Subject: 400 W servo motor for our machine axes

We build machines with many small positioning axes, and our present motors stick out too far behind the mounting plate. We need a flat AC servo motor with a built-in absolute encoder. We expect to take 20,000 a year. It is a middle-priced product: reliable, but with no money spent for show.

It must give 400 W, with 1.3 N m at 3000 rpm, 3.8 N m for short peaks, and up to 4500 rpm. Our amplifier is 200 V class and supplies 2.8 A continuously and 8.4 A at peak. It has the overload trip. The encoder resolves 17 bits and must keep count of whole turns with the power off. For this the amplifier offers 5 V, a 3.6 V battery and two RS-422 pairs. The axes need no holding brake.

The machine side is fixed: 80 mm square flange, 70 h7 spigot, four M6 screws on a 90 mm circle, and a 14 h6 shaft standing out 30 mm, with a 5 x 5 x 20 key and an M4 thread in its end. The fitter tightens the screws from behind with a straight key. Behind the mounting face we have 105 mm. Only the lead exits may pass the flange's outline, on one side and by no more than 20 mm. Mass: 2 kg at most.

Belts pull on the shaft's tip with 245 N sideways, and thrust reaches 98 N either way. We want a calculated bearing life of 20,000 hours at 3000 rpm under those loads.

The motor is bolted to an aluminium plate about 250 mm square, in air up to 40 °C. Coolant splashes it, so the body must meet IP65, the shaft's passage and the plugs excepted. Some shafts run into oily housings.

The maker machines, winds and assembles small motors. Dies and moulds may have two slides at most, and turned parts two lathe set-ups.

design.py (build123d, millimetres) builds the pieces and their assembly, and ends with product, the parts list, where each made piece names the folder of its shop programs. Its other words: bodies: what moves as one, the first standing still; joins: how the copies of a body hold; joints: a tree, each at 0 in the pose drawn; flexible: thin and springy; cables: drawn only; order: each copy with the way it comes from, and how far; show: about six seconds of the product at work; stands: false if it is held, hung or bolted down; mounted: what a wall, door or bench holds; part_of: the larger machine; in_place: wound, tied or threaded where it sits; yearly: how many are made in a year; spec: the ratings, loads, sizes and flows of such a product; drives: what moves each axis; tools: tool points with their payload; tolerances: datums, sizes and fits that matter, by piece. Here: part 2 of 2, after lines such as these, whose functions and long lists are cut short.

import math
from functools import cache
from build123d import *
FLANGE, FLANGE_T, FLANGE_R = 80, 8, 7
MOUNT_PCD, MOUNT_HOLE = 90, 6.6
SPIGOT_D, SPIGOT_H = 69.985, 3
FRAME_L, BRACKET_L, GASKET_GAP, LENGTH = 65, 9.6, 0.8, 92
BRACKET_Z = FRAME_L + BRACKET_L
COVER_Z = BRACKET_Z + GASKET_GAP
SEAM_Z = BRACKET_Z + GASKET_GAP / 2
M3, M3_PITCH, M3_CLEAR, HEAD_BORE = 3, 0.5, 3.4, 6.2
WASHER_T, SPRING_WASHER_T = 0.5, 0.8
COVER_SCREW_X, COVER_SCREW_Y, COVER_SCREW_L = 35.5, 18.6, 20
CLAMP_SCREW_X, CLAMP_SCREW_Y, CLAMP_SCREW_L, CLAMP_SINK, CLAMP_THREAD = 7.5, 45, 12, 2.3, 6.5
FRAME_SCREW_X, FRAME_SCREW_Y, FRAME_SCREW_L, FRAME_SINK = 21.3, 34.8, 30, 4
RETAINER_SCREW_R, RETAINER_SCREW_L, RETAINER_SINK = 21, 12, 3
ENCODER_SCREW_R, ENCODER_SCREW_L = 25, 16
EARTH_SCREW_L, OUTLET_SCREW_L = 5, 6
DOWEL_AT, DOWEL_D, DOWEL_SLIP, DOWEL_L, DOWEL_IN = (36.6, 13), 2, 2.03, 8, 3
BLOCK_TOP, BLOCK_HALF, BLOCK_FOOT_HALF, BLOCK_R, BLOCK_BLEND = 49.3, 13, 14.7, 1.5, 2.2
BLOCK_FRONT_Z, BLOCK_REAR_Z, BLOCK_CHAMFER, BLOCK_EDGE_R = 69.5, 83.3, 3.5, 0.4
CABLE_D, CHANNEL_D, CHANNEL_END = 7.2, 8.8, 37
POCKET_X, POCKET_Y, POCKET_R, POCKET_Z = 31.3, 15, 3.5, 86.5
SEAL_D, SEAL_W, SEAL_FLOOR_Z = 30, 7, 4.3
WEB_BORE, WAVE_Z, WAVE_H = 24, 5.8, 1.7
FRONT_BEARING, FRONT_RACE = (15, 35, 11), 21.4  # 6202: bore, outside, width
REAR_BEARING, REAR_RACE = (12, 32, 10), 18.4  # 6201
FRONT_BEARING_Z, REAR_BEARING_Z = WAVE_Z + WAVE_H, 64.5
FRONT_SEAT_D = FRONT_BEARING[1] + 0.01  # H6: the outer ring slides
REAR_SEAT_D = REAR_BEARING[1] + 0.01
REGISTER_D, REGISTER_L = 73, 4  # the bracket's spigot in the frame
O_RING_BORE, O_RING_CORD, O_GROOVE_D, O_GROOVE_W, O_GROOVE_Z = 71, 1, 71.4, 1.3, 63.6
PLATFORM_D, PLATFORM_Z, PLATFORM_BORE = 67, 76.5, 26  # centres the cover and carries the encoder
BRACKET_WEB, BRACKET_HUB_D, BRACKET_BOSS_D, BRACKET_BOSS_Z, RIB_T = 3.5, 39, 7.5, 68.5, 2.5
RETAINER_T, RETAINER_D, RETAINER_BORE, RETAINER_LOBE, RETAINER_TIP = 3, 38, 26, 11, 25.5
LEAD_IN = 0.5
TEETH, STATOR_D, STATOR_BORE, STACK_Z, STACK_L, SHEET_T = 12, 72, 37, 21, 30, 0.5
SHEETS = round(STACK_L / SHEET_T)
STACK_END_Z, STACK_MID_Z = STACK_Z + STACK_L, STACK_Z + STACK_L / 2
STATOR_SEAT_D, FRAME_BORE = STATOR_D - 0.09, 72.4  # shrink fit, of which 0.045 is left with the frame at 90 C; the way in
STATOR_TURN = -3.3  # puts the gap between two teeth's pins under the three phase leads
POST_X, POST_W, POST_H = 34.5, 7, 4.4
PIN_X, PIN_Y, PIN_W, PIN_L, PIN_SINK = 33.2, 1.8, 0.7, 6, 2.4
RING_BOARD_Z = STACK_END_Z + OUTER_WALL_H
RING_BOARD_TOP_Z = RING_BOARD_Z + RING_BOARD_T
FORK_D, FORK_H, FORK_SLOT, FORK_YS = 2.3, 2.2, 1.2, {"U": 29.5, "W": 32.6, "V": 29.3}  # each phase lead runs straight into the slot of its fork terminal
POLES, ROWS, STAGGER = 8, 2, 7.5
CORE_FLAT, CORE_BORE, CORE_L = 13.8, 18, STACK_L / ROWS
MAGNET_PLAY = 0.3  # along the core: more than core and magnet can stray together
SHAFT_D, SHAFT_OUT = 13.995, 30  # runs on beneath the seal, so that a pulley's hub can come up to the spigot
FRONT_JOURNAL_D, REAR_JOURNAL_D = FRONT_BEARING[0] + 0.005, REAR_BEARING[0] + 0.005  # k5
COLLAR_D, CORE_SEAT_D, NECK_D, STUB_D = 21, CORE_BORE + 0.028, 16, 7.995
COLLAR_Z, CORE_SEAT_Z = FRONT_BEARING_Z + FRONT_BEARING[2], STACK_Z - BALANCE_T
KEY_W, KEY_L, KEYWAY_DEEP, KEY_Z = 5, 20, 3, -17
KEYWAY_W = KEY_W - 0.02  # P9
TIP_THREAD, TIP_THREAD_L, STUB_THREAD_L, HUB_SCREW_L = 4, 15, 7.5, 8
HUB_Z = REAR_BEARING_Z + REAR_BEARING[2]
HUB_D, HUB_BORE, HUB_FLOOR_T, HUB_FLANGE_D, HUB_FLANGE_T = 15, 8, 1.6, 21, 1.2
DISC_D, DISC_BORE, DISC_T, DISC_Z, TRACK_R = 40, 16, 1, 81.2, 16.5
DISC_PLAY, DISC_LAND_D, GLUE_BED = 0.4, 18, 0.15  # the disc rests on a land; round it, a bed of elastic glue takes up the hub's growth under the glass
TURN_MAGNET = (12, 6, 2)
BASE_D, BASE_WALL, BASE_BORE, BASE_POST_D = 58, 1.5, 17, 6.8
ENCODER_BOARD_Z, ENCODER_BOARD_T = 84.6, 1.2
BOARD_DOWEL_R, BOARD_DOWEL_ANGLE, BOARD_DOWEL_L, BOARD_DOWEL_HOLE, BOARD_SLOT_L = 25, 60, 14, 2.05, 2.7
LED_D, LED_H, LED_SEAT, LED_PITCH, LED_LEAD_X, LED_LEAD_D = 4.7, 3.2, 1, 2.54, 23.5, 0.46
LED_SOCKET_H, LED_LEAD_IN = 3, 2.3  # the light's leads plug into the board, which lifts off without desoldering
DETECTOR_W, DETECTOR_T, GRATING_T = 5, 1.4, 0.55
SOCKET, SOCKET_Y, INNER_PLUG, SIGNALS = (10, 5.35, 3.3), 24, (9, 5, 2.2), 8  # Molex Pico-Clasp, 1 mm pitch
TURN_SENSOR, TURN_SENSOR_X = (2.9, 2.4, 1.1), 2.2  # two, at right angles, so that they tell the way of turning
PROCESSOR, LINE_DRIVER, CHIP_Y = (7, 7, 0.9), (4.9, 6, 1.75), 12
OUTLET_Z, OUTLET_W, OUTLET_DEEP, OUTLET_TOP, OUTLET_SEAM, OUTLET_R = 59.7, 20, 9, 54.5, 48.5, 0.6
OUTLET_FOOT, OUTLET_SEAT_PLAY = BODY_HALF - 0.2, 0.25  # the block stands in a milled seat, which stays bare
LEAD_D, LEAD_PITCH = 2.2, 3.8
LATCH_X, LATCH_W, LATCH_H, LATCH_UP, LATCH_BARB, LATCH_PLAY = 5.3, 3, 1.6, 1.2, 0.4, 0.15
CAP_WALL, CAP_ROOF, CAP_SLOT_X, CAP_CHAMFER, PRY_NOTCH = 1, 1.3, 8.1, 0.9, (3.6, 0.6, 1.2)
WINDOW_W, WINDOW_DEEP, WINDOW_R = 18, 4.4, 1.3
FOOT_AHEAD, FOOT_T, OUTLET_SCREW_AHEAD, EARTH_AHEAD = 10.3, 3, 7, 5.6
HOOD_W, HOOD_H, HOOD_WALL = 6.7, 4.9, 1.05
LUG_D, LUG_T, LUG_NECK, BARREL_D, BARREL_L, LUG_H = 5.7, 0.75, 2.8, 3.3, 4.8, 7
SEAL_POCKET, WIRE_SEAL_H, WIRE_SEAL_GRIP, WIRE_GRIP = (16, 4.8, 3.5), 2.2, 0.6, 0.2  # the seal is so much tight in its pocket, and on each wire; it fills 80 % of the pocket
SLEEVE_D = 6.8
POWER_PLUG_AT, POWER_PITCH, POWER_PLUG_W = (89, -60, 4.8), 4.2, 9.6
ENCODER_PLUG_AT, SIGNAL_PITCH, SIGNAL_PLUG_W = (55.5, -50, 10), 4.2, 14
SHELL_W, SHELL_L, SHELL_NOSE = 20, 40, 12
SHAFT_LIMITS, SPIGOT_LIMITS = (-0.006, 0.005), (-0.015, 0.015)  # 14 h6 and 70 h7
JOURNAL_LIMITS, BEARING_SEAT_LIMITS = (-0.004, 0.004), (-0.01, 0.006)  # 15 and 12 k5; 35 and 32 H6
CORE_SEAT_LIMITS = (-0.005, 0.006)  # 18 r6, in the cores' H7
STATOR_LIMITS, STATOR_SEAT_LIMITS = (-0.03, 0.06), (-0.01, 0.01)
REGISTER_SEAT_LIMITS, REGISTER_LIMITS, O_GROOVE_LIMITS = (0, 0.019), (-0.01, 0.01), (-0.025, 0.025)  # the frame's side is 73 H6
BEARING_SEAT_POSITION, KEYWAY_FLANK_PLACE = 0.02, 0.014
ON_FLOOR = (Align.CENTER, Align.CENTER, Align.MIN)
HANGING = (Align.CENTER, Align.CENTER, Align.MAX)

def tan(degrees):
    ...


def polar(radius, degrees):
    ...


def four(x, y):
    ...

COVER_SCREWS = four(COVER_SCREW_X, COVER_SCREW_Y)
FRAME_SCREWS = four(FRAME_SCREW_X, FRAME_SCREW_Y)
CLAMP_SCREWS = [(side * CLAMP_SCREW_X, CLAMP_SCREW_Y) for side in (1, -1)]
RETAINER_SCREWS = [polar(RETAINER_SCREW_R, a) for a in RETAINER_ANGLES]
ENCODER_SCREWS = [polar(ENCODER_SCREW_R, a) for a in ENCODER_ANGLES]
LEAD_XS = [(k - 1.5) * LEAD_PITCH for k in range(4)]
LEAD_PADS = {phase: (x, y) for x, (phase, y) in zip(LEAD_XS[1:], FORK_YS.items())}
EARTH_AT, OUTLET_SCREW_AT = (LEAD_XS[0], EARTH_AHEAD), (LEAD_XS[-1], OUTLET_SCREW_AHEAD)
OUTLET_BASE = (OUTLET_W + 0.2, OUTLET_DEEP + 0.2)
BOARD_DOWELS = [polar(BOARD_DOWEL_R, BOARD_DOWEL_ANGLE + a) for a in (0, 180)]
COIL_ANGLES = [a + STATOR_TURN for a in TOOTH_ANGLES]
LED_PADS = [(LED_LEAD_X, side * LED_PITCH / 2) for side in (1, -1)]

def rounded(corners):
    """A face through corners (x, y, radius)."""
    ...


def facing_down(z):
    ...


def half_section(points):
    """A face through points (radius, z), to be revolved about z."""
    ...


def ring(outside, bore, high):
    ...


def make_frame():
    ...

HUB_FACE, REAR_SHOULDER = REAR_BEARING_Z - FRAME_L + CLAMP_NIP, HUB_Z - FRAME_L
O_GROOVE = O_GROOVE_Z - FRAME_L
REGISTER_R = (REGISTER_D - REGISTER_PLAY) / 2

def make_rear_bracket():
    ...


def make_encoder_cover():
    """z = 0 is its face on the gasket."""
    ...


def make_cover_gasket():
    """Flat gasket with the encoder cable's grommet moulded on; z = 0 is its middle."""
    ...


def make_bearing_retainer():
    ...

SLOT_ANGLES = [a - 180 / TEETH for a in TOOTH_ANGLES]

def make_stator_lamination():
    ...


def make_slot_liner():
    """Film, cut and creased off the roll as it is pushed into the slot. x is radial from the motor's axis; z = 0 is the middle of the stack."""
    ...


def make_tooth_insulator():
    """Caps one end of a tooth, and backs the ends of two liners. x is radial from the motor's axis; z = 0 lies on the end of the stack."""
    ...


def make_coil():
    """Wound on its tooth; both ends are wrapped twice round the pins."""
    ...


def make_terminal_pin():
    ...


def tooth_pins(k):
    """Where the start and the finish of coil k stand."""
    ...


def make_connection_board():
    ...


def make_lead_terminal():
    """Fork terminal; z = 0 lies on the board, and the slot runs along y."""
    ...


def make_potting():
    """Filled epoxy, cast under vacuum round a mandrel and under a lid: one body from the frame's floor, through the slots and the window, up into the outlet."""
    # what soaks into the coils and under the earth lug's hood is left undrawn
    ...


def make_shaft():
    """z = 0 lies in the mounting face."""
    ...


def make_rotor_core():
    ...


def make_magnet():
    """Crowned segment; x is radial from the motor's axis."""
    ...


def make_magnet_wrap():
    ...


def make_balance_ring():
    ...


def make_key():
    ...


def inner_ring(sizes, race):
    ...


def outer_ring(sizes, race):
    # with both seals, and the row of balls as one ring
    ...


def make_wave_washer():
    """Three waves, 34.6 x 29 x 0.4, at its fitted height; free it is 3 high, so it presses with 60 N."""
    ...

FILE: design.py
def make_shaft_seal():
    """Type AS, greased between its lips. The closed side lies on z = 0 and faces the bearing; the sprung lip faces the machine's oil."""
    r, room = SHAFT_D / 2, (SEAL_D - SHAFT_D) / 2
    case = [(0.93, 0), (1, 0.1), (1, 0.9), (0.93, 1), (0.76, 1), (0.72, 0.95), (0.72, 0.28)]
    lips = [(0.3, 0.28), (0.25, 0.42), (0.3, 0.56), (0.41, 0.62), (0.41, 0.7), (0.3, 0.76), (0.36, 0.8), (0.36, 0.88), (0.3, 0.95), (0.23, 0.95), (0, 0.72), (0.205, 0.28), (0.21, 0.18), (0, 0.1), (0, 0.04), (0.22, 0)]
    with BuildPart() as seal:
        revolve(half_section([(r + a * room, b * SEAL_W) for a, b in case] + [(r + a * SEAL_W, b * SEAL_W) for a, b in lips]), Axis.Z)
    return seal.part


def make_o_ring():
    with BuildPart() as o_ring:
        Torus((O_RING_BORE + O_RING_CORD) / 2, O_RING_CORD / 2)
    return o_ring.part


# ======================================================== encoder
HUB_SEAT = DISC_Z - HUB_Z  # the hub's z = 0 bears on the rear bearing's inner ring
HUB_TOP, HUB_BOSS_D, HUB_CUP_D = HUB_SEAT + TURN_MAGNET[2], DISC_BORE - DISC_PLAY, TURN_MAGNET[0] + 0.1  # the boss leaves the disc room to be centred, and itself room to grow when hot


def make_encoder_hub():
    bore, under, bed = HUB_BORE / 2, HUB_SEAT - HUB_FLANGE_T, HUB_SEAT - GLUE_BED
    with BuildPart() as hub:
        revolve(half_section([
            (bore + 0.3, 0), (HUB_D / 2, 0), (HUB_D / 2, under), (HUB_FLANGE_D / 2, under), (HUB_FLANGE_D / 2, bed),
            (DISC_LAND_D / 2, bed), (DISC_LAND_D / 2, HUB_SEAT), (HUB_BOSS_D / 2, HUB_SEAT),
            (HUB_BOSS_D / 2, HUB_TOP - 0.3), (HUB_BOSS_D / 2 - 0.3, HUB_TOP), (HUB_CUP_D / 2, HUB_TOP), (HUB_CUP_D / 2, HUB_SEAT), (M3_CLEAR / 2, HUB_SEAT),
            (M3_CLEAR / 2, HUB_SEAT - HUB_FLOOR_T), (bore, HUB_SEAT - HUB_FLOOR_T), (bore, 0.3)]), Axis.Z)
    return hub.part


def make_code_disc():
    return ring(DISC_D, DISC_BORE, DISC_T)


def make_turn_magnet():
    return ring(*TURN_MAGNET)


BASE_H = ENCODER_BOARD_Z - PLATFORM_Z


def make_encoder_base():
    """A cup round the disc, with the light's socket and three posts for the board; z = 0 lies on the bracket."""
    outside, lean, pilot = BASE_D / 2, BASE_H * tan(1), PLATFORM_BORE / 2 - 0.05
    socket_h = LED_SEAT + LED_H - 0.5
    with BuildPart() as base:
        revolve(half_section([
            (BASE_BORE / 2, 0), (pilot - BASE_WALL, 0), (pilot - BASE_WALL, -1.5), (pilot - 0.3, -1.5), (pilot, -1.2), (pilot, 0), (outside, 0), (outside - lean, BASE_H),
            (outside - BASE_WALL, BASE_H), (outside - BASE_WALL - lean, BASE_WALL, 0.8), (BASE_BORE / 2, BASE_WALL)]), Axis.Z)
        with Locations(*ENCODER_SCREWS):
            Cone(BASE_POST_D / 2 + lean, BASE_POST_D / 2, BASE_H, align=ON_FLOOR)
            Cone(M3_CLEAR / 2, M3_CLEAR / 2 + lean, BASE_H, align=ON_FLOOR, mode=Mode.SUBTRACT)
        with Locations((TRACK_R, 0, 0)):
            Cone(LED_D / 2 + 1.35, LED_D / 2 + 1.25, socket_h, align=ON_FLOOR)
        with Locations((TRACK_R, 0, LED_SEAT)):
            Cylinder(LED_D / 2 + 0.05, socket_h, align=ON_FLOOR, mode=Mode.SUBTRACT)
        with Locations((TRACK_R + LED_D / 2, 0, BASE_WALL)):  # gap for the light's leads
            Box(LED_D, LED_PITCH + 0.8, socket_h, align=ON_FLOOR, mode=Mode.SUBTRACT)
        # a bed with two cheeks holds the leads' bends under the board's socket
        with Locations((LED_LEAD_X - 0.5, 0, 1)):
            Box(3, LED_PITCH + 3.2, socket_h - 1, align=ON_FLOOR)
        with Locations((LED_LEAD_X, 0, LED_SEAT + 1 - LED_LEAD_D / 2)):
            Box(5, LED_PITCH + LED_LEAD_D + 0.1, socket_h, align=ON_FLOOR, mode=Mode.SUBTRACT)
        with Locations(*BOARD_DOWELS):
            Cone(DOWEL_D / 2 + 0.25, DOWEL_D / 2 + 0.1, BASE_WALL, align=ON_FLOOR, mode=Mode.SUBTRACT)
    return base.part


def make_light():
    """Infrared diode under a collimating lens; its two leads pass outside the disc, up to the board's socket."""
    reach, top = LED_LEAD_X - TRACK_R, BASE_H - LED_SEAT - LED_SOCKET_H + LED_LEAD_IN
    with BuildPart() as light:
        Cylinder(LED_D / 2, LED_H, align=ON_FLOOR)
        fillet(light.edges().group_by(Axis.Z)[-1], 1)
        for x, y in LED_PADS:
            with BuildLine(Plane.XZ.offset(-y)) as lead:
                FilletPolyline((0, 1), (reach, 1), (reach, top), radius=1)
            with BuildSketch(Plane((0, y, 1), z_dir=(1, 0, 0))):
                Circle(LED_LEAD_D / 2)
            sweep(path=lead.line)
    return light.part


def make_light_socket():
    """Hangs under the board, with a funnel for each lead; its contacts are drawn as tight bores"""
    with BuildPart() as socket:
        Box(LED_PITCH, 2 * LED_PITCH, LED_SOCKET_H, align=HANGING)
        with GridLocations(0, LED_PITCH, 1, 2):
            Cylinder(0.27, ENCODER_BOARD_T + 0.8, align=ON_FLOOR)
            with Locations((0, 0, -LED_SOCKET_H)):
                Cylinder((LED_LEAD_D - PLUG_GRIP) / 2, LED_LEAD_IN + 0.4, align=ON_FLOOR, mode=Mode.SUBTRACT)
                Cone(0.9, 0.1, 0.8, align=ON_FLOOR, mode=Mode.SUBTRACT)
    return socket.part


def make_photo_detector():
    with BuildPart() as detector:
        Box(DETECTOR_W, DETECTOR_W, DETECTOR_T, align=HANGING)
    return detector.part


def make_grating():
    with BuildPart() as grating:
        Box(DETECTOR_W - 0.5, DETECTOR_W - 0.5, GRATING_T, align=HANGING)
    return grating.part


def chip(wide, deep, high):
    """A circuit on the board's rear face, drawn as a block with its leads included."""
    with BuildPart() as block:
        Box(wide, deep, high, align=ON_FLOOR)
    return block.part


BOARD_HOLE, LED_HOLE = 3.2, 0.8


def make_encoder_board():
    with BuildPart() as board:
        with BuildSketch():
            Circle(BASE_D / 2)
            with Locations(*ENCODER_SCREWS):
                Circle(BOARD_HOLE / 2, mode=Mode.SUBTRACT)
            with Locations(*LED_PADS):
                Circle(LED_HOLE / 2, mode=Mode.SUBTRACT)
            with Locations(BOARD_DOWELS[0]):
                Circle(BOARD_DOWEL_HOLE / 2, mode=Mode.SUBTRACT)
            with Locations(BOARD_DOWELS[1]):
                SlotOverall(BOARD_SLOT_L, BOARD_DOWEL_HOLE, rotation=BOARD_DOWEL_ANGLE, mode=Mode.SUBTRACT)
        extrude(amount=ENCODER_BOARD_T)
    return board.part


PLUG_IN, PLUG_UP, PLUG_GRIP = 2.8, 0.35, 0.04  # how deep the inner plug sits in its socket, how high, and how tight


def make_encoder_socket():
    """Its mouth faces +y; the rib in its floor keys the plug."""
    wide, deep, high = SOCKET
    with BuildPart() as socket:
        Box(wide, deep, high, align=ON_FLOOR)
        with Locations((0, deep / 2, PLUG_UP)):
            Box(INNER_PLUG[0] - PLUG_GRIP, 2 * PLUG_IN, INNER_PLUG[2], align=ON_FLOOR, mode=Mode.SUBTRACT)
        with Locations((INNER_PLUG[0] / 2 - 0.2, 0, PLUG_UP)):
            Box(0.4, deep, 0.6, align=ON_FLOOR)
    return socket.part


def make_inner_plug():
    wide, long, high = INNER_PLUG
    with BuildPart() as plug:
        Box(wide, long, high, align=(Align.CENTER, Align.MIN, Align.MIN))
        with Locations((wide / 2 - 0.2, 0, 0)):
            Box(0.4, 2 * long, 0.6, align=ON_FLOOR, mode=Mode.SUBTRACT)
    return plug.part


# ======================================================== power outlet: z points out of the frame's top, y forward
OUTLET_H = OUTLET_SEAM - OUTLET_FOOT
CAP_H = OUTLET_TOP - OUTLET_SEAM
SPOUT = (OUTLET_W - 2 * CAP_WALL - 0.3, OUTLET_DEEP - 2 * CAP_WALL - 0.3, CAP_H - CAP_ROOF - 0.1)  # the part of the block inside the cap
NECK_L, WIRE_WAY, RESIN_BELOW_SEAT = 2.4, (15.2, 4), 1.5  # the resin's level leaves the seal's seat clean
SEAL_SEAT = OUTLET_H + CAP_H - CAP_ROOF - SEAL_POCKET[2]  # squeezed across by 12 to 26 %, the seal grows toward the cap
LATCHES = [(side * LATCH_X, 0) for side in (1, -1)]


def wire_way(high):
    """The leads' room above the frame's window; the resin is poured in through it."""
    with BuildPart() as way:
        with BuildSketch():
            RectangleRounded(*WIRE_WAY, 0.5)
        extrude(amount=high, taper=0.6)
    return way.part


def outlet_underside():
    """All that is hollow from below: the wires' way and the earth lug's hood."""
    with BuildPart() as hollow:
        add(wire_way(SEAL_SEAT))
        with BuildSketch():
            with Locations(EARTH_AT):
                RectangleRounded(HOOD_W, HOOD_W, 0.8)
                with Locations((HOOD_W / 2, 0)):  # the lug's way in from the leads
                    Rectangle((HOOD_W + BARREL_D) / 2, EARTH_AHEAD, align=Align.MAX)
        extrude(amount=HOOD_H, taper=0.6)
    return hollow.part


def make_outlet_block():
    """Screwed into its seat on the frame; two tongues enter the ends of the window."""
    top = OUTLET_H + SPOUT[2]
    with BuildPart() as block:
        with BuildSketch():
            RectangleRounded(*OUTLET_BASE, OUTLET_R + 0.1)
        extrude(amount=OUTLET_H, taper=0.6)
        with BuildSketch(Plane.XY.offset(OUTLET_H)):
            RectangleRounded(*SPOUT[:2], 0.5)
        extrude(amount=SPOUT[2], taper=0.5)
        with Locations(*[(x, side * OUTLET_DEEP / 2, OUTLET_H) for x, _ in LATCHES for side in (1, -1)]):  # for a blade, under each latch
            Box(PRY_NOTCH[0], 2 * PRY_NOTCH[1], PRY_NOTCH[2], align=HANGING, mode=Mode.SUBTRACT)
        # foot, hood and tongues
        for wide, high in ((OUTLET_BASE[0], FOOT_T), (HOOD_W + 2 * HOOD_WALL, HOOD_H + HOOD_WALL)):
            with BuildSketch():
                with Locations((-OUTLET_BASE[0] / 2, 0)):
                    RectangleRounded(wide, FOOT_AHEAD, OUTLET_R + 0.1, align=Align.MIN)
            extrude(amount=high, taper=0.6)
        with Locations((*OUTLET_SCREW_AT, FOOT_T)):
            Cone(HEAD_BORE / 2 - 0.1, HEAD_BORE / 2, OUTLET_H - FOOT_T, align=ON_FLOOR, mode=Mode.SUBTRACT)
            Cone(M3_CLEAR / 2, M3_CLEAR / 2 + 0.05, FOOT_T, align=HANGING, mode=Mode.SUBTRACT)
        with BuildSketch(facing_down(0)):
            RectangleRounded(WINDOW_W - 0.2, WINDOW_DEEP - 0.2, WINDOW_R)
            Rectangle(WIRE_WAY[0] + 0.1, WINDOW_DEEP, mode=Mode.SUBTRACT)
        extrude(amount=NECK_L, taper=3)
        # barbs for the cap
        for x, _ in LATCHES:
            for side in (1, -1):
                foot, wall = OUTLET_H + LATCH_UP + LATCH_PLAY, SPOUT[1] / 2 - 0.1
                barb = rounded([(side * wall, foot, 0), (side * (wall + 0.2 + LATCH_BARB), foot, 0), (side * (wall + 0.2 + LATCH_BARB), foot + 0.3, 0), (side * wall, foot + LATCH_H - 2 * LATCH_PLAY, 0)])
                extrude(Plane.YZ.offset(x) * barb, LATCH_W / 2 - LATCH_PLAY, both=True)
        add(outlet_underside(), mode=Mode.SUBTRACT)
        # the seal's pocket, with a lead-in
        with BuildSketch(facing_down(top)):
            RectangleRounded(*SEAL_POCKET[:2], 1)
        extrude(amount=top - SEAL_SEAT, taper=0.7, mode=Mode.SUBTRACT)
        chamfer(block.faces().sort_by(Axis.Z)[-1].inner_wires()[0].edges(), WIRE_SEAL_GRIP / 2 + 0.05)
    return block.part


def cap_room():
    with BuildPart() as room:
        with BuildSketch():
            RectangleRounded(OUTLET_W - 2 * CAP_WALL, OUTLET_DEEP - 2 * CAP_WALL, 0.5)
        extrude(amount=CAP_H - CAP_ROOF, taper=0.6)
    return room.part


def make_outlet_cap():
    with BuildPart() as cap:
        with BuildSketch():
            RectangleRounded(OUTLET_W, OUTLET_DEEP, OUTLET_R)
        extrude(amount=CAP_H, taper=0.6)
        fillet(cap.edges().group_by(Axis.Z)[-1], 0.4)
        for side in (1, -1):  # the top's two ends are bevelled
            with Locations(Location((side * OUTLET_W / 2, 0, CAP_H), (0, 45, 0))):
                Box(CAP_CHAMFER * math.sqrt(2), 2 * OUTLET_DEEP, CAP_CHAMFER * math.sqrt(2), mode=Mode.SUBTRACT)
        add(cap_room(), mode=Mode.SUBTRACT)
        with Locations(*[(x, 0, CAP_H) for x in LEAD_XS]):
            Cylinder(LEAD_D / 2 + 0.1, CAP_ROOF, align=HANGING, mode=Mode.SUBTRACT)
        with Locations(*[(side * CAP_SLOT_X, 0, CAP_H) for side in (1, -1)]):
            Box(1.3, OUTLET_DEEP - 2.6, 0.4, align=HANGING, mode=Mode.SUBTRACT)
        with Locations(*[(x, y, LATCH_UP) for x, y in LATCHES]):
            Box(LATCH_W, 2 * OUTLET_DEEP, LATCH_H, align=ON_FLOOR, mode=Mode.SUBTRACT)
    return cap.part


def make_wire_seal():
    with BuildPart() as seal:
        with BuildSketch():
            RectangleRounded(SEAL_POCKET[0] + WIRE_SEAL_GRIP, SEAL_POCKET[1] + WIRE_SEAL_GRIP, 1 + WIRE_SEAL_GRIP / 2)
            with Locations(*[(x, 0) for x in LEAD_XS]):
                Circle((LEAD_D - WIRE_GRIP) / 2, mode=Mode.SUBTRACT)
        extrude(amount=WIRE_SEAL_H)
    return seal.part


# ======================================================== plugs: the wires enter at z = 0
def plug_housing(wide, pitch, ways, body_l, silo_l):
    """A crimp housing with a silo for each contact, one of them keyed, and a latch."""
    with BuildPart() as housing:
        Box(wide, wide, body_l, align=ON_FLOOR)
        with BuildSketch(Plane.XY.offset(body_l)) as silos:
            with GridLocations(pitch, pitch, ways, ways):
                Rectangle(pitch - 0.5, pitch - 0.5)
            chamfer(silos.faces().sort_by(Axis((0, 0, 0), (1, 1, 0)))[0].vertices().group_by(Axis.Y)[0], 0.9)
        extrude(amount=silo_l)
        with GridLocations(pitch, pitch, ways, ways):
            Cylinder(1.4, 4, align=ON_FLOOR, mode=Mode.SUBTRACT)
            with Locations((0, 0, body_l + silo_l)):
                Cylinder(1, silo_l, align=HANGING, mode=Mode.SUBTRACT)
        top, root = wide / 2, body_l - 3
        latch = [(top, root), (top, root + 2), (top + 1.6, root + 2), (top + 1.6, root + 8), (top + 0.6, root + 8), (top + 2.6, root + 11), (top + 2.8, root), (top + 1.6, root)]
        extrude(Plane.YZ * rounded([(*p, 0) for p in latch]), 1.7, both=True)
    return housing.part


def make_power_plug():
    return plug_housing(POWER_PLUG_W, POWER_PITCH, 2, 10, 9.6)


def make_encoder_plug():
    return plug_housing(SIGNAL_PLUG_W, SIGNAL_PITCH, 3, 14, 9.6)


def make_plug_shell():
    """Clamp shell: grips the encoder cable's jacket and the back of the plug."""
    with BuildPart() as shell:
        with BuildSketch(Plane.XY.offset(SHELL_NOSE)):
            RectangleRounded(SHELL_W, SHELL_W, 2.5)
        extrude(amount=SHELL_L - SHELL_NOSE)
        chamfer(shell.edges().group_by(Axis.Z)[0], 2)
        Cone(CABLE_D / 2 + 1.5, CABLE_D / 2 + 3, SHELL_NOSE, align=ON_FLOOR)
        Cylinder(CABLE_D / 2, SHELL_L, align=ON_FLOOR, mode=Mode.SUBTRACT)
        with Locations((0, 0, SHELL_L)):
            Box(SIGNAL_PLUG_W, SIGNAL_PLUG_W, 8, align=HANGING, mode=Mode.SUBTRACT)
            Box(SIGNAL_PLUG_W - 1.5, SIGNAL_PLUG_W - 1.5, SHELL_L - SHELL_NOSE - 4, align=HANGING, mode=Mode.SUBTRACT)
    return shell.part


# ======================================================== fasteners
def pan_screw(length):
    """ISO 7045 M3, with its cross recess."""
    with BuildPart() as screw:
        revolve(half_section([(0, -length), (1.15, -length), (M3 / 2, 0.35 - length), (M3 / 2, 0), (2.8, 0), (2.8, 1.95, 0.9), (1.4, 2.4), (0, 2.4)]), Axis.Z)
        for plane in (Plane.XZ, Plane.YZ):
            with BuildSketch(plane):
                Polygon((-0.5, 0.7), (0.5, 0.7), (1.7, 2.5), (-1.7, 2.5), align=None)
            extrude(amount=0.35, both=True, mode=Mode.SUBTRACT)
    return screw.part


def cap_screw(length):
    """ISO 4762 M3."""
    with BuildPart() as screw:
        revolve(half_section([(0, -length), (1.15, -length), (M3 / 2, 0.35 - length), (M3 / 2, 0), (2.75, 0), (2.75, 2.7), (2.5, 3), (0, 3)]), Axis.Z)
        with BuildSketch(Plane.XY.offset(3)):
            RegularPolygon(1.25, 6, major_radius=False)
        extrude(amount=-1.6, mode=Mode.SUBTRACT)
    return screw.part


def make_washer():
    return ring(6, 3.2, WASHER_T)


def make_spring_washer():
    with BuildPart() as washer:
        add(ring(6.2, 3.1, SPRING_WASHER_T))
        with Locations(Location((2.3, 0, SPRING_WASHER_T / 2), (30, 0, 0))):
            Box(2, 0.25, 3, mode=Mode.SUBTRACT)
    return washer.part


def dowel(length):
    """ISO 2338."""
    with BuildPart() as pin:
        Cylinder(DOWEL_D / 2, length, align=ON_FLOOR)
        chamfer(pin.edges().filter_by(GeomType.CIRCLE), 0.2)
    return pin.part


def make_earth_tag():
    """Crimp ring terminal with its barrel bent upright; z = 0 lies on the frame, and the barrel stands toward -y."""
    near = BARREL_D / 2 - EARTH_AHEAD
    with BuildPart() as tag:
        Cylinder(LUG_D / 2, LUG_T, align=ON_FLOOR)
        neck = [(0, 0, 0), (0, LUG_T, 0), (near, LUG_T, LUG_T), (near, LUG_H - BARREL_L + 0.5, 0), (near - LUG_T, LUG_H - BARREL_L + 0.5, 0), (near - LUG_T, 0, 2 * LUG_T)]
        extrude(Plane.YZ * rounded(neck), LUG_NECK / 2, both=True)
        Cylinder(3.2 / 2, LUG_T, align=ON_FLOOR, mode=Mode.SUBTRACT)
        with Locations((0, -EARTH_AHEAD, LUG_H - BARREL_L)):
            add(ring(BARREL_D - 0.05, BARREL_D - 2 * LUG_T, BARREL_L))
    return tag.part


# ======================================================== assembly
AXIS_HEIGHT = FLANGE / 2
MOTOR = Location((0, 0, AXIS_HEIGHT), (90, 0, 0))  # the motor lies on its side, leads up, shaft toward +y


def at(z, x=0, y=0, turn=0, flip=False):
    """A place in the motor, z behind the mounting face."""
    return MOTOR * Pos(x, y, z) * Rot(0, 0, turn) * Rot(180 * flip, 0, 0)


def on_top(height, z=OUTLET_Z):
    return MOTOR * Pos(0, height, z) * Rot(-90, 0, 0)


def lying(place, along=0):
    return Location(place, (90, 0, 0)) * Pos(0, 0, along)


ROW_PLACES = [(STACK_Z + row * CORE_L, row * STAGGER) for row in range(ROWS)]
BOARD_TOP_Z = ENCODER_BOARD_Z + ENCODER_BOARD_T
EARTH_PLACE = on_top(OUTLET_FOOT) * Pos(*EARTH_AT)
WASHER_PLACES = [*[at(POCKET_Z, *p) for p in COVER_SCREWS], *[at(BOARD_TOP_Z, *p) for p in ENCODER_SCREWS], EARTH_PLACE * Pos(0, 0, LUG_T)]
INNER_PLUG_Y = SOCKET_Y + SOCKET[1] / 2 - PLUG_IN

if __name__ == "__main__":
    lamination, insulator, coil, pin = make_stator_lamination(), make_tooth_insulator(), make_coil(), make_terminal_pin()
    liner, lead_terminal, board_dowel = make_slot_liner(), make_lead_terminal(), dowel(BOARD_DOWEL_L)
    turn_sensor = chip(*TURN_SENSOR)
    core, magnet, balance_ring = make_rotor_core(), make_magnet(), make_balance_ring()
    washer, spring_washer = make_washer(), make_spring_washer()
    frame_screw, cover_screw, clamp_screw = cap_screw(FRAME_SCREW_L), pan_screw(COVER_SCREW_L), pan_screw(CLAMP_SCREW_L)
    retainer_screw, encoder_screw = pan_screw(RETAINER_SCREW_L), pan_screw(ENCODER_SCREW_L)
    assembly = Compound(children=[
        at(0) * make_frame(),  # Frame-1
        at(FRAME_L) * make_rear_bracket(),  # Rear bracket-1
        at(COVER_Z) * make_encoder_cover(),  # Encoder cover-1
        at(SEAM_Z) * make_cover_gasket(),  # Cover gasket-1
        at(O_GROOVE_Z) * make_o_ring(),  # O-ring-1
        at(FRAME_L - DOWEL_IN, *DOWEL_AT) * dowel(DOWEL_L),  # Dowel-1
        *[at(STACK_Z + k * SHEET_T, turn=STATOR_TURN) * lamination for k in range(SHEETS)],  # Stator lamination
        *[at(STACK_MID_Z, turn=a + STATOR_TURN) * liner for a in SLOT_ANGLES],  # Slot liner
        *[at(STACK_END_Z, turn=a) * insulator for a in COIL_ANGLES],  # Tooth insulator
        *[at(STACK_Z, turn=a, flip=True) * insulator for a in COIL_ANGLES],  # Tooth insulator
        *[at(STACK_MID_Z, turn=a) * coil for a in COIL_ANGLES],  # Coil
        *[at(STACK_END_Z + POST_H - PIN_SINK, *p, turn=a) * pin for k, a in enumerate(COIL_ANGLES) for p in tooth_pins(k)],  # Terminal pin
        at(RING_BOARD_Z) * make_connection_board(),  # Connection board-1
        *[at(RING_BOARD_TOP_Z, *p) * lead_terminal for p in LEAD_PADS.values()],  # Lead terminal
        at(0) * make_potting(),  # Potting-1
        at(0) * make_shaft(),  # Shaft-1
        on_top(SHAFT_D / 2 - KEYWAY_DEEP, KEY_Z) * Rot(0, 0, 90) * make_key(),  # Key-1
        *[at(z, turn=a) * core for z, a in ROW_PLACES],  # Rotor core
        *[at(z + MAGNET_PLAY / 2, turn=a + k * 360 / POLES) * magnet for z, a in ROW_PLACES for k in range(POLES)],  # Magnet
        at(STACK_Z) * make_magnet_wrap(),  # Magnet wrap-1
        *[at(z) * balance_ring for z in (CORE_SEAT_Z, STACK_END_Z)],  # Balance ring
        at(FRONT_BEARING_Z) * inner_ring(FRONT_BEARING, FRONT_RACE),  # Front bearing inner ring-1
        at(FRONT_BEARING_Z) * outer_ring(FRONT_BEARING, FRONT_RACE),  # Front bearing outer ring-1
        at(REAR_BEARING_Z) * inner_ring(REAR_BEARING, REAR_RACE),  # Rear bearing inner ring-1
        at(REAR_BEARING_Z) * outer_ring(REAR_BEARING, REAR_RACE),  # Rear bearing outer ring-1
        at(WAVE_Z) * make_wave_washer(),  # Wave washer-1
        at(SEAL_FLOOR_Z, flip=True) * make_shaft_seal(),  # Shaft seal-1
        at(REAR_BEARING_Z - RETAINER_T) * make_bearing_retainer(),  # Bearing retainer-1
        *[at(PLATFORM_Z - RETAINER_SINK, *p) * retainer_screw for p in RETAINER_SCREWS],  # Retainer screw
        *[at(BRACKET_Z - FRAME_SINK, *p) * frame_screw for p in FRAME_SCREWS],  # Frame screw
        EARTH_PLACE * make_earth_tag(),  # Earth tag-1
        EARTH_PLACE * Pos(0, 0, LUG_T + WASHER_T + SPRING_WASHER_T) * pan_screw(EARTH_SCREW_L),  # Earth screw-1
        *[at(PLATFORM_Z - BRACKET_WEB, *p) * board_dowel for p in BOARD_DOWELS],  # Board dowel
        at(PLATFORM_Z) * make_encoder_base(),  # Encoder base-1
        at(PLATFORM_Z + LED_SEAT, TRACK_R) * make_light(),  # Encoder LED-1
        at(HUB_Z) * make_encoder_hub(),  # Encoder hub-1
        at(DISC_Z) * make_code_disc(),  # Code disc-1
        at(DISC_Z) * make_turn_magnet(),  # Turn magnet-1
        at(DISC_Z) * pan_screw(HUB_SCREW_L),  # Hub screw-1
        at(ENCODER_BOARD_Z) * make_encoder_board(),  # Encoder board-1
        at(ENCODER_BOARD_Z, LED_LEAD_X) * make_light_socket(),  # LED socket-1
        at(ENCODER_BOARD_Z, TRACK_R) * make_photo_detector(),  # Photo detector-1

        at(ENCODER_BOARD_Z - DETECTOR_T, TRACK_R) * make_grating(),  # Grating-1
        at(BOARD_TOP_Z, 0, SOCKET_Y) * make_encoder_socket(),  # Encoder socket-1
        *[at(BOARD_TOP_Z, side * TURN_SENSOR_X, turn=a) * turn_sensor for side, a in ((1, 0), (-1, 90))],  # Turn sensor
        at(BOARD_TOP_Z, 0, -CHIP_Y) * chip(*PROCESSOR),  # Processor-1
        at(BOARD_TOP_Z, 0, CHIP_Y) * chip(*LINE_DRIVER),  # Line driver-1
        at(BOARD_TOP_Z + PLUG_UP, 0, INNER_PLUG_Y) * make_inner_plug(),  # Inner plug-1
        *[at(BOARD_TOP_Z + WASHER_T + SPRING_WASHER_T, *p) * encoder_screw for p in ENCODER_SCREWS],  # Encoder screw
        *[place * washer for place in WASHER_PLACES],  # Washer
        *[place * Pos(0, 0, WASHER_T) * Rot(0, 0, 270) * spring_washer for place in WASHER_PLACES],  # Spring washer
        *[at(POCKET_Z + WASHER_T + SPRING_WASHER_T, *p, turn=30) * cover_screw for p in COVER_SCREWS],  # Cover screw
        *[at(BLOCK_REAR_Z - CLAMP_SINK, *p, turn=15) * clamp_screw for p in CLAMP_SCREWS],  # Clamp screw
        on_top(OUTLET_FOOT) * make_outlet_block(),  # Outlet block-1
        on_top(OUTLET_FOOT + FOOT_T) * Pos(*OUTLET_SCREW_AT) * pan_screw(OUTLET_SCREW_L),  # Outlet screw-1
        on_top(OUTLET_FOOT + SEAL_SEAT) * make_wire_seal(),  # Wire seal-1
        on_top(OUTLET_SEAM) * make_outlet_cap(),  # Outlet cap-1
        lying(POWER_PLUG_AT) * make_power_plug(),  # Power plug-1
        lying(ENCODER_PLUG_AT) * make_plug_shell(),  # Plug shell-1
        lying(ENCODER_PLUG_AT, SHELL_L - 8) * make_encoder_plug(),  # Encoder plug-1
    ])


# ======================================================== product
REAR, FRONT, UP, DOWN = [0, -1, 0], [0, 1, 0], [0, 0, 1], [0, 0, -1]


def copies(name, last, first=1):
    return [f"{name}-{k}" for k in range(first, last + 1)]


def made(name, material, finish):
    return {name: {"folder": name.lower().replace(" ", "_"), "material": material, "finish": finish}}


def put(names, way=None, travel=30):
    return {"put": [names] if isinstance(names, str) else names, **({"from": list(way), "travel": travel} if way else {})}


def inside(x, y, z, way):
    """A cable's point and direction in the motor's own coordinates."""
    return ["stator", [x, -z, y + AXIS_HEIGHT], [way[0], -way[2], way[1]]]


def outside(path):
    return [["stator", list(p), list(way)] for p, way in path]


ENCODER_LEAD = [
    ((-5, -69, 103), (-4, 6, 7)), ((-12, -48, 110), (-2, 10, 1)), ((-16, -18, 108), (0, 10, -2)), ((-10, 9, 97), (4, 8, -5)),
    ((9, 31, 76), (6, 4, -7)), ((39, 32, 38), (5, -4, -8)), ((55, -8, 7), (1, -10, -1)), ((ENCODER_PLUG_AT[0], ENCODER_PLUG_AT[1] + 2, ENCODER_PLUG_AT[2]), REAR),
    ((ENCODER_PLUG_AT[0], ENCODER_PLUG_AT[1] - SHELL_L + 8, ENCODER_PLUG_AT[2]), REAR)]
POWER_LEAD = [
    ((4, -43, 113.5), (2, 8, 5)), ((11, -24, 117), (5, 9, -2)), ((27, -5, 106), (6, 5, -6)), ((44, 4, 86), (5, 1, -9)), ((56, 3, 55), (3, -1, -9)),
    ((67, -3, 28), (5, -3, -9)), ((82, -23, 7), (3, -9, -3)), ((88, -50, POWER_PLUG_AT[2]), (1, -10, 0))]


def power_wire(k, finish):
    """From its terminal straight up through the outlet, and loose from there into the sleeve."""
    x, (mouth, way) = LEAD_XS[k], POWER_LEAD[0]
    start = [OUTLET_FOOT + LUG_H - BARREL_L / 2, *FORK_YS.values()][k]
    across = Plane(mouth, z_dir=way, x_dir=Vector(way).cross(Vector(UP)))
    enters = across.from_local_coords((*polar(1.6, (135, 225, 45, 315)[k]), 1))
    up = (0, 1, 0)
    return {"d": LEAD_D, "finish": finish, "through": [inside(x, start, OUTLET_Z, up), inside(x, OUTLET_TOP + 1, OUTLET_Z, up), ["stator", list(enters), list(way)]]}


def plug_wire(k, finish):
    """From the sleeve's far end into its contact."""
    (x, y, z), way = POWER_LEAD[-1]
    dx, dz = four(1, 1)[k]
    px, py, pz = POWER_PLUG_AT
    return {"d": LEAD_D, "finish": finish, "through": outside([((x + dx * 1.15, y + 1, z + dz * 1.15), way), ((px + dx * POWER_PITCH / 2, py - 4, pz + dz * POWER_PITCH / 2), REAR)])}


def signal_wire(k, finish):
    """From the end of the encoder cable's jacket to the inner plug."""
    x, level = k - (SIGNALS - 1) / 2, BOARD_TOP_Z + PLUG_UP + INNER_PLUG[2] / 2
    return {"d": 0.8, "finish": finish, "through": [
        inside(0.8 * x, CHANNEL_END + 1.5, SEAM_Z + 1.3, (0, -1, 0)), inside(0.85 * x, 34.5, SEAM_Z + 5.3, (0, 0, 1)),
        inside(x, 34.5, level - 4, (0, 0, 1)), inside(x, 30.5, level, (0, -1, 0)), inside(x, INNER_PLUG_Y + INNER_PLUG[1], level, (0, -1, 0))]}


WIRE_COLOURS = ["green plastic", "red plastic", "black plastic", "white plastic"]  # earth, U, W, V
SIGNAL_COLOURS = [f"{c} plastic" for c in ("red", "black", "orange", "blue", "white", "yellow", "green", "grey")]
LAMINATIONS, COILS, PINS = copies("Stator lamination", SHEETS), copies("Coil", TEETH), copies("Terminal pin", 2 * TEETH)
INSULATORS, MAGNETS = copies("Tooth insulator", 2 * TEETH), copies("Magnet", ROWS * POLES)
LINERS, FORKS, BOARD_PINS = copies("Slot liner", TEETH), copies("Lead terminal", len(LEAD_PADS)), copies("Board dowel", len(BOARD_DOWELS))
CHIPS = [*copies("Turn sensor", 2), "Processor-1", "Line driver-1"]
FRONT_RINGS, REAR_RINGS = [[f"{end} bearing {r} ring-1" for r in ("inner", "outer")] for end in ("Front", "Rear")]


def fit(d, z, limits, **more):
    """The limits of a round face about the piece's axis."""
    return {"at": [d / 2, 0, z], "size": list(limits), **more}


def outward(degrees):
    x, y = polar(1, degrees)
    return [x, 0, y]


product = {
    "name": "Flat AC servo motor, 400 W, 80 mm flange",
    "yearly": 20000,
    "part_of": "servo axis of a machine",
    "stands": False,
    "mounted": ["Frame-1"],
    "pieces": {
        **made("Frame", "aluminium A380", "#1d1d1f paint"),
        **made("Rear bracket", "aluminium A380", "#1d1d1f paint"),
        **made("Encoder cover", "aluminium A380", "#1d1d1f paint"),
        **made("Cover gasket", "rubber NBR", "black rubber"),
        **made("Stator lamination", "electrical steel M400-50A", "grey steel"),
        **made("Tooth insulator", "PBT-GF30 V0", "#e8e2d0 plastic"),
        **made("Connection board", "FR4", "green plastic"),
        **made("Shaft", "steel C45", "bright steel"),
        **made("Rotor core", "sintered steel", "grey steel"),
        **made("Balance ring", "brass C260", "brass"),
        **made("Bearing retainer", "structural steel S355", "zinc steel"),
        **made("Encoder base", "PBT-GF30", "black plastic"),
        **made("Encoder hub", "aluminium 6061-T6", "aluminium"),
        **made("Encoder board", "FR4", "green plastic"),
        **made("Outlet block", "PBT-GF30 V0", "black plastic"),
        **made("Outlet cap", "PA6 V0", "black plastic"),
        **made("Wire seal", "rubber NBR", "black rubber"),
        "Coil": {"bought": "enamelled copper winding wire 0.63 mm, class F, coil of 66 turns", "material": "copper", "finish": "copper", "grams": 16.5},
        "Slot liner": {"bought": "polyester slot insulation film 0.25 mm, class B, roll 33.6 wide", "material": "PET", "finish": "white plastic", "grams": 0.45},
        "Potting": {"bought": "filled epoxy casting resin, class F, 0.8 W/mK", "material": "epoxy", "finish": "#3b3430 plastic", "grams": 82},
        "Lead terminal": {"bought": "tinned brass fork solder terminal for a 1.4 mm hole, 0.75 mm2, 10 A", "material": "brass", "finish": "tin", "grams": 0.07},
        "Terminal pin": {"bought": "tinned brass terminal pin, square, 0.7 x 0.7 x 6", "material": "brass", "finish": "tin", "grams": 0.03},
        "Magnet": {"bought": "neodymium magnet segment N48SH, crowned, 14.7 x 11.2 x 3.95", "material": "neodymium magnet", "finish": "nickel", "grams": 3.9},
        "Magnet wrap": {"bought": "glass-fibre banding tape with epoxy, 0.2 mm", "material": "glass fibre", "finish": "#d9cf9a plastic", "grams": 1.2},
        "Front bearing inner ring": {"bought": "BEARING 6202"},
        "Front bearing outer ring": {"bought": "BEARING 6202"},
        "Rear bearing inner ring": {"bought": "BEARING 6201"},
        "Rear bearing outer ring": {"bought": "BEARING 6201"},
        "Wave washer": {"bought": "wave spring washer for bearing 6202, 34.6 x 29 x 0.4, 60 N", "material": "spring steel", "finish": "bright steel", "grams": 0.878, "flexible": True},
        "Shaft seal": {"bought": "rotary shaft seal 14 x 30 x 7, type AS, nbr", "material": "rubber", "finish": "black rubber", "grams": 6},
        "O-ring": {"bought": f"ORING {O_RING_BORE}x{O_RING_CORD}"},
        "Key": {"bought": "parallel key DIN6885 A 5 x 5 x 20, steel C45", "material": "steel C45", "finish": "bright steel", "grams": 3.71},
        "Dowel": {"bought": f"ISO2338 {DOWEL_D}x{DOWEL_L}"},
        "Board dowel": {"bought": f"ISO2338 {DOWEL_D}x{BOARD_DOWEL_L}"},
        "Code disc": {"bought": "glass code disc 40 x 16 x 1, absolute 17 bit, bore ground true to the tracks within 0.01", "material": "glass", "finish": "clear", "grams": 2.6},
        "Turn magnet": {"bought": "ring magnet 12 x 6 x 2, magnetised across, neodymium", "material": "neodymium magnet", "finish": "nickel", "grams": 1.27},
        "Encoder LED": {"bought": "infrared LED 850 nm with collimating lens, 20 mA", "material": "epoxy", "finish": "#c9a24a plastic", "grams": 0.2},
        "LED socket": {"bought": "low-profile pin socket, 2 ways, 2.54 mm pitch, 125 C", "material": "nylon", "finish": "black plastic", "grams": 0.1},
        "Photo detector": {"bought": "photodiode array encoder chip, 17 bit, 3.3 V, to 125 C", "material": "epoxy", "finish": "black plastic", "grams": 0.1},
        "Grating": {"bought": "glass reticle for the code disc", "material": "glass", "finish": "clear", "grams": 0.03},
        "Turn sensor": {"bought": "low-power TMR magnetic latch, sensing in the board's plane, SOT-23, to 125 C", "material": "epoxy", "finish": "black plastic", "grams": 0.01},
        "Processor": {"bought": "low-power microcontroller, QFN 7 x 7 x 0.9, to 125 C", "material": "epoxy", "finish": "black plastic", "grams": 0.1},
        "Line driver": {"bought": "RS-422 transceiver, full duplex, SO-8, to 125 C", "material": "epoxy", "finish": "black plastic", "grams": 0.08},
        "Encoder socket": {"bought": "Molex Pico-Clasp 202396-0807 socket, 8 ways, to 105 C", "material": "nylon", "finish": "#efe9d8 plastic", "grams": 0.2},
        "Inner plug": {"bought": "Molex Pico-Clasp 501330-0800 plug, 8 ways, to 105 C", "material": "nylon", "finish": "white plastic", "grams": 0.1},
        "Power plug": {"bought": "power plug 4 ways, 4.2 mm pitch, 600 V 9 A, with crimp contacts", "material": "nylon", "finish": "white plastic", "grams": 3},
        "Encoder plug": {"bought": "encoder plug 9 ways, with crimp contacts", "material": "nylon", "finish": "white plastic", "grams": 6},
        "Plug shell": {"bought": "cable clamp shell for the 9-way plug", "material": "nylon", "finish": "#3a3c44 plastic", "grams": 8},
        "Earth tag": {"bought": "bare crimp ring terminal M3, 0.5-1.5 mm2, bent 90 deg", "material": "copper, tinned", "finish": "tin", "grams": 0.42},
        "Washer": {"bought": "small plain washer ISO 7092 M3, 3.2 x 6 x 0.5", "material": "stainless steel", "finish": "stainless steel", "grams": 0.08},
        "Spring washer": {"bought": "spring lock washer M3, DIN 127 B, 3.1 x 6.2 x 0.8", "material": "zinc steel", "finish": "zinc steel", "grams": 0.114},
        "Frame screw": {"bought": f"ISO4762 M3x{FRAME_SCREW_L}", "finish": "blackened steel"},
        "Cover screw": {"bought": f"ISO7045 M3x{COVER_SCREW_L}", "finish": "blackened steel"},
        "Clamp screw": {"bought": f"ISO7045 M3x{CLAMP_SCREW_L}", "finish": "blackened steel"},
        "Retainer screw": {"bought": f"ISO7045 M3x{RETAINER_SCREW_L}"},
        "Encoder screw": {"bought": f"ISO7045 M3x{ENCODER_SCREW_L}"},
        "Hub screw": {"bought": f"ISO7045 M3x{HUB_SCREW_L}", "material": "stainless steel 304"},
        "Earth screw": {"bought": f"ISO7045 M3x{EARTH_SCREW_L}"},
        "Outlet screw": {"bought": f"ISO7045 M3x{OUTLET_SCREW_L}", "finish": "blackened steel"},
    },
    "bodies": {
        "stator": ["Frame-1"],
        "rotor": [
            "Shaft-1", "Key-1", *copies("Rotor core", ROWS), *MAGNETS, "Magnet wrap-1", *copies("Balance ring", 2), FRONT_RINGS[0], REAR_RINGS[0],
            "Encoder hub-1", "Code disc-1", "Turn magnet-1", "Hub screw-1"],
    },
    "joins": [
        *[[a, b, "glue"] for a, b in zip(LAMINATIONS, LAMINATIONS[1:])],  # bonding varnish, baked under pressure
        *[[sheet, "Frame-1", "press"] for sheet in LAMINATIONS],  # the frame is heated to 160 C and shrunk on
        *[[c, INSULATORS[k + half], "tie"] for k, c in enumerate(COILS) for half in (0, TEETH)],
        *[[p, INSULATORS[k // 2], "press"] for k, p in enumerate(PINS)],
        *[[p, COILS[k // 2], "solder"] for k, p in enumerate(PINS)],
        *[[p, "Connection board-1", "solder"] for p in PINS + FORKS],
        *[["Potting-1", c, "glue"] for c in ("Frame-1", "Connection board-1", "Outlet block-1", *COILS, *LINERS)],
        *[[c, "Shaft-1", "press"] for c in (*copies("Rotor core", ROWS), FRONT_RINGS[0], REAR_RINGS[0], "Key-1")],
        *[[f"Balance ring-{k}", seat, "glue"] for k in (1, 2) for seat in ("Shaft-1", f"Rotor core-{k}")],  # cured with the magnets
        *[[m, f"Rotor core-{k // POLES + 1}", "glue"] for k, m in enumerate(MAGNETS)],
        *[["Magnet wrap-1", m, "glue"] for m in MAGNETS],  # wound wet with epoxy, and cured
        ["Shaft seal-1", "Frame-1", "press"],
        ["Dowel-1", "Frame-1", "press"],
        *[[p, "Rear bracket-1", "press"] for p in BOARD_PINS],
        ["Code disc-1", "Encoder hub-1", "glue"],  # elastic ultraviolet acrylate paste, shear modulus 10 to 30 MPa, in the hub's bed only: the disc's bore stays dry
        ["Turn magnet-1", "Encoder hub-1", "glue"],
        ["Encoder LED-1", "Encoder base-1", "glue"],
        ["Encoder LED-1", "LED socket-1", "press"],
        ["LED socket-1", "Encoder board-1", "solder"],
        ["Photo detector-1", "Encoder board-1", "solder"],
        ["Grating-1", "Photo detector-1", "glue"],
        ["Encoder socket-1", "Encoder board-1", "solder"],
        *[[c, "Encoder board-1", "solder"] for c in CHIPS],
        ["Inner plug-1", "Encoder socket-1", "press"],
        ["Outlet block-1", "Frame-1", "glue"],  # liquid gasket under the foot
        ["Wire seal-1", "Outlet block-1", "press"],
        ["Outlet cap-1", "Outlet block-1", "snap"],
        ["Plug shell-1", "Encoder plug-1", "clamp"],
        # thread lock on the screws that have no spring washer
        ["Hub screw-1", "Shaft-1", "glue"],
        ["Outlet screw-1", "Frame-1", "glue"],
        *[[screw, "Bearing retainer-1", "glue"] for screw in copies("Retainer screw", 3)],
        *[[screw, "Frame-1", "glue"] for screw in copies("Frame screw", 4)],
        *[[screw, "Rear bracket-1", "glue"] for screw in copies("Clamp screw", 2)],
    ],
    "joints": [{"name": "shaft", "type": "hinge", "on": "stator", "moves": "rotor", "at": [0, 0, AXIS_HEIGHT], "axis": FRONT}],
    # With the magnets at 100 C: 1.40 N m at 2.8 A and 3.91 N m at 8.4 A, of which iron, seal and bearings take 0.06. Cold, 149 V between lines at 4500 rpm.
    # A phase has 1.31 ohm at 20 C, and rated current is 9 A/mm2: 41 W in the hot copper, and 20 W of iron loss and drag.
    # On a 250 mm aluminium plate (0.8 K/W) in air of 40 C, frame and encoder reach 89 C and the winding 102 C; film and insulators are class B, 130 C.
    "drives": [{"joint": "shaft", "by": ["Coil-1", "Magnet-1"], "rated": 1.3, "peak": 3.8, "speed": 27000, "brake": False}],
    "tools": [{"on": "Shaft-1", "at": [0, SHAFT_OUT, AXIS_HEIGHT], "payload_kg": 25}],  # a motor has no payload: this is the 245 N allowed across the shaft's tip
    # Rails, all from the amplifier, which also holds the overload trip, the emergency stop and the dynamic brake:
    #   U, V, W   200 V class, 2.8 A rated, 8.4 A peak: power plug, red, white and black wire (0.75 mm2), fork terminals, connection board, coils
    #   earth     power plug, green wire, crimped lug on the frame's bare seat under the outlet's hood, and by the bare joint face and the screws to bracket and cover
    #   +5 V      0.1 A: encoder plug, encoder cable, inner plug, encoder board (light, detector, processor, line driver)
    #   battery   3.6 V: the same way, to the turn counter; nothing while +5 V stands, about 10 microamperes while it is off
    #   position  two RS-422 pairs and the shield in the encoder cable, to the amplifier's encoder input
    "cables": [
        *[power_wire(k, finish) for k, finish in enumerate(WIRE_COLOURS)],
        {"d": SLEEVE_D, "finish": "#26272a rubber", "through": outside(POWER_LEAD)},  # the four wires run on unbroken in this sleeve
        {"d": SLEEVE_D + 1, "finish": "#26272a rubber", "through": outside(POWER_LEAD[:2])},
        *[plug_wire(k, finish) for k, finish in enumerate(WIRE_COLOURS)],
        {"d": CABLE_D, "finish": "#45484c rubber", "through": [inside(0, CHANNEL_END + 1.5, SEAM_Z, (0, 1, 0)), inside(0, BLOCK_TOP - 1, SEAM_Z, (0, 1, 0)), *outside(ENCODER_LEAD)]},
        *[signal_wire(k, finish) for k, finish in enumerate(SIGNAL_COLOURS)],
    ],
    "order": [
        {"group": "ring board", "steps": [put("Connection board-1"), put(FORKS, REAR, 10)]},
        {"group": "wound stator", "steps": [
            put(LAMINATIONS[0]),
            *[put(sheet, REAR, 5) for sheet in LAMINATIONS[1:]],
            put(INSULATORS[:TEETH], REAR),
            put(INSULATORS[TEETH:], FRONT),
            put(LINERS, REAR, 45),
            put(PINS, REAR, 10),
            {"put": COILS, "in_place": "wound"},
            put("@ring board", REAR, 10)]},
        {"group": "bracket", "steps": [
            put("Rear bracket-1"),
            {"put": ["O-ring-1"], "in_place": "opened"},  # a closed ring, stretched over the register
            put(BOARD_PINS, REAR, 10),
            put(REAR_RINGS, FRONT),
            put("Bearing retainer-1", FRONT, 15),
            put(copies("Retainer screw", 3), REAR, 20)]},
        {"group": "rotor and bracket", "steps": [
            put("Shaft-1"),
            *[put(c, REAR, 70) for c in ("Balance ring-1", "Rotor core-1", "Rotor core-2")],
            *[put(m, outward(k // POLES * STAGGER + k * 360 / POLES), 10) for k, m in enumerate(MAGNETS)],
            put("Balance ring-2", REAR, 70),
            {"put": ["Magnet wrap-1"], "in_place": "wound"},
            put(FRONT_RINGS, FRONT, 60),
            put("@bracket", REAR, 40)]},
        {"group": "hub", "steps": [put("Encoder hub-1"), put("Turn magnet-1", REAR, 10)]},
        # the reticle is bonded under a camera, within 0.01 of its place, with the board on a jig's two dowels
        {"group": "reader", "steps": [
            put("Encoder board-1"), put(CHIPS, REAR, 10), put("Encoder socket-1", REAR, 10), put("LED socket-1", FRONT, 10), put("Photo detector-1", FRONT, 10), put("Grating-1", FRONT, 10)]},
        {"group": "encoder connector", "steps": [put("Plug shell-1"), put("Encoder plug-1", REAR, 20)]},
        # these screws come with their washers captive
        *[{"group": f"{screw} with washers", "steps": [put(screw), put(f"Spring washer-{k}", way, 25), put(f"Washer-{k}", way, 25)]}
          for k, (screw, way) in enumerate([*[(s, FRONT) for s in copies("Cover screw", 4) + copies("Encoder screw", 3)], ("Earth screw-1", DOWN)], 1)],
        put("Frame-1"),
        put("Dowel-1", REAR, 10),
        put("@wound stator", REAR, 60),
        put("Earth tag-1", UP, 15),  # crimped on to the green lead
        put("@Earth screw-1 with washers", UP, 15),
        put("Outlet block-1", UP, 20),
        put("Outlet screw-1", UP, 20),
        # the phase leads are pushed straight down into their forks and soldered from the open end; after the flash test and the potting, no wire lies free in the motor
        {"put": ["Potting-1"], "in_place": "poured"},
        put("Wire seal-1", UP, 10),
        put("Outlet cap-1", UP, 10),
        put("Wave washer-1", REAR, 70),
        put("@rotor and bracket", REAR, 110),
        put(copies("Frame screw", 4), REAR, 20),
        put("Shaft seal-1", FRONT, 40),  # on a thin sleeve, which keeps its lips off the keyway's edges
        put("Key-1", UP, 10),
        put("Encoder base-1", REAR, 15),
        put("Encoder LED-1", REAR, 15),
        put("@hub", REAR, 15),
        put("Hub screw-1", REAR, 15),
        # The shaft turns in its own bearings under a camera, the disc is nudged until its tracks run true within 0.003 (38 seconds of arc), and ultraviolet light sets the glue
        put("Code disc-1", REAR, 15),
        put("@reader", REAR, 15),  # the dowels enter first, and lead the socket on to the light's leads
        *[put(f"@{screw} with washers", REAR, 20) for screw in copies("Encoder screw", 3)],
        # a turn against a reference encoder gives the table of what error is left; it is stored with the angle of the poles
        put("Cover gasket-1", REAR, 25),
        put("Inner plug-1", UP, 5),
        put("Encoder cover-1", REAR, 25),
        *[put(f"@{screw} with washers", REAR, 25) for screw in copies("Cover screw", 4)],
        put(copies("Clamp screw", 2), REAR, 20),
        # both plugs are crimped on to their leads here
        put("Power plug-1", UP, 20),
        put("@encoder connector", UP, 30),
    ],
    "show": [
        {"move": {"shaft": 720}, "seconds": 2, "steady": True},
        {"move": {"shaft": 810}, "seconds": 0.8},
        {"move": {"shaft": 900}, "seconds": 0.8},
        {"move": {"shaft": 0}, "seconds": 2.4},
    ],
    "tolerances": {
        "Shaft": {"features": [
            fit(SHAFT_D, KEY_Z, SHAFT_LIMITS),
            fit(FRONT_JOURNAL_D, FRONT_BEARING_Z + FRONT_BEARING[2] / 2, JOURNAL_LIMITS),
            fit(CORE_SEAT_D, STACK_MID_Z, CORE_SEAT_LIMITS),
            fit(REAR_JOURNAL_D, REAR_BEARING_Z + REAR_BEARING[2] / 2, JOURNAL_LIMITS),
            *[{"at": [side * KEYWAY_W / 2, (SHAFT_D - KEYWAY_DEEP) / 2, KEY_Z], "place": KEYWAY_FLANK_PLACE} for side in (1, -1)]]},
        "Frame": {"features": [
            fit(SPIGOT_D, -SPIGOT_H / 2, SPIGOT_LIMITS),
            fit(FRONT_SEAT_D, FRONT_BEARING_Z + FRONT_BEARING[2] / 2, BEARING_SEAT_LIMITS, position=BEARING_SEAT_POSITION),
            fit(STATOR_SEAT_D, STACK_MID_Z, STATOR_SEAT_LIMITS),
            fit(REGISTER_D, FRAME_L - REGISTER_L / 2, REGISTER_SEAT_LIMITS)]},
        "Rear bracket": {"features": [
            fit(2 * REGISTER_R, 2 * LEAD_IN - REGISTER_L, REGISTER_LIMITS),
            fit(O_GROOVE_D, O_GROOVE, O_GROOVE_LIMITS),
            fit(REAR_SEAT_D, REAR_SHOULDER / 2, BEARING_SEAT_LIMITS, position=BEARING_SEAT_POSITION)]},
        "Stator lamination": {"features": [fit(STATOR_D, SHEET_T / 2, STATOR_LIMITS)]},
    },
    "spec": {
        "grams": 1700, "volts": 200, "watts": 400,  # from the amplifier, never straight from the mains; the watts are those at the shaft
        "ip": 65,  # the body only, not the shaft's passage or the plugs
        "mates": [["Frame-1", f"PCD {MOUNT_PCD}"], ["Shaft-1", f"M{TIP_THREAD}"]],
        "loads": [
            {"on": "Shaft-1", "newtons": 245, "way": [0, 0, -1], "at": [0, SHAFT_OUT, AXIS_HEIGHT]},
            {"on": "Shaft-1", "newtons": 98, "way": REAR, "at": [0, SHAFT_OUT, AXIS_HEIGHT]},
            {"joint": "shaft", "newton_metres": 3.8}],
    },
}
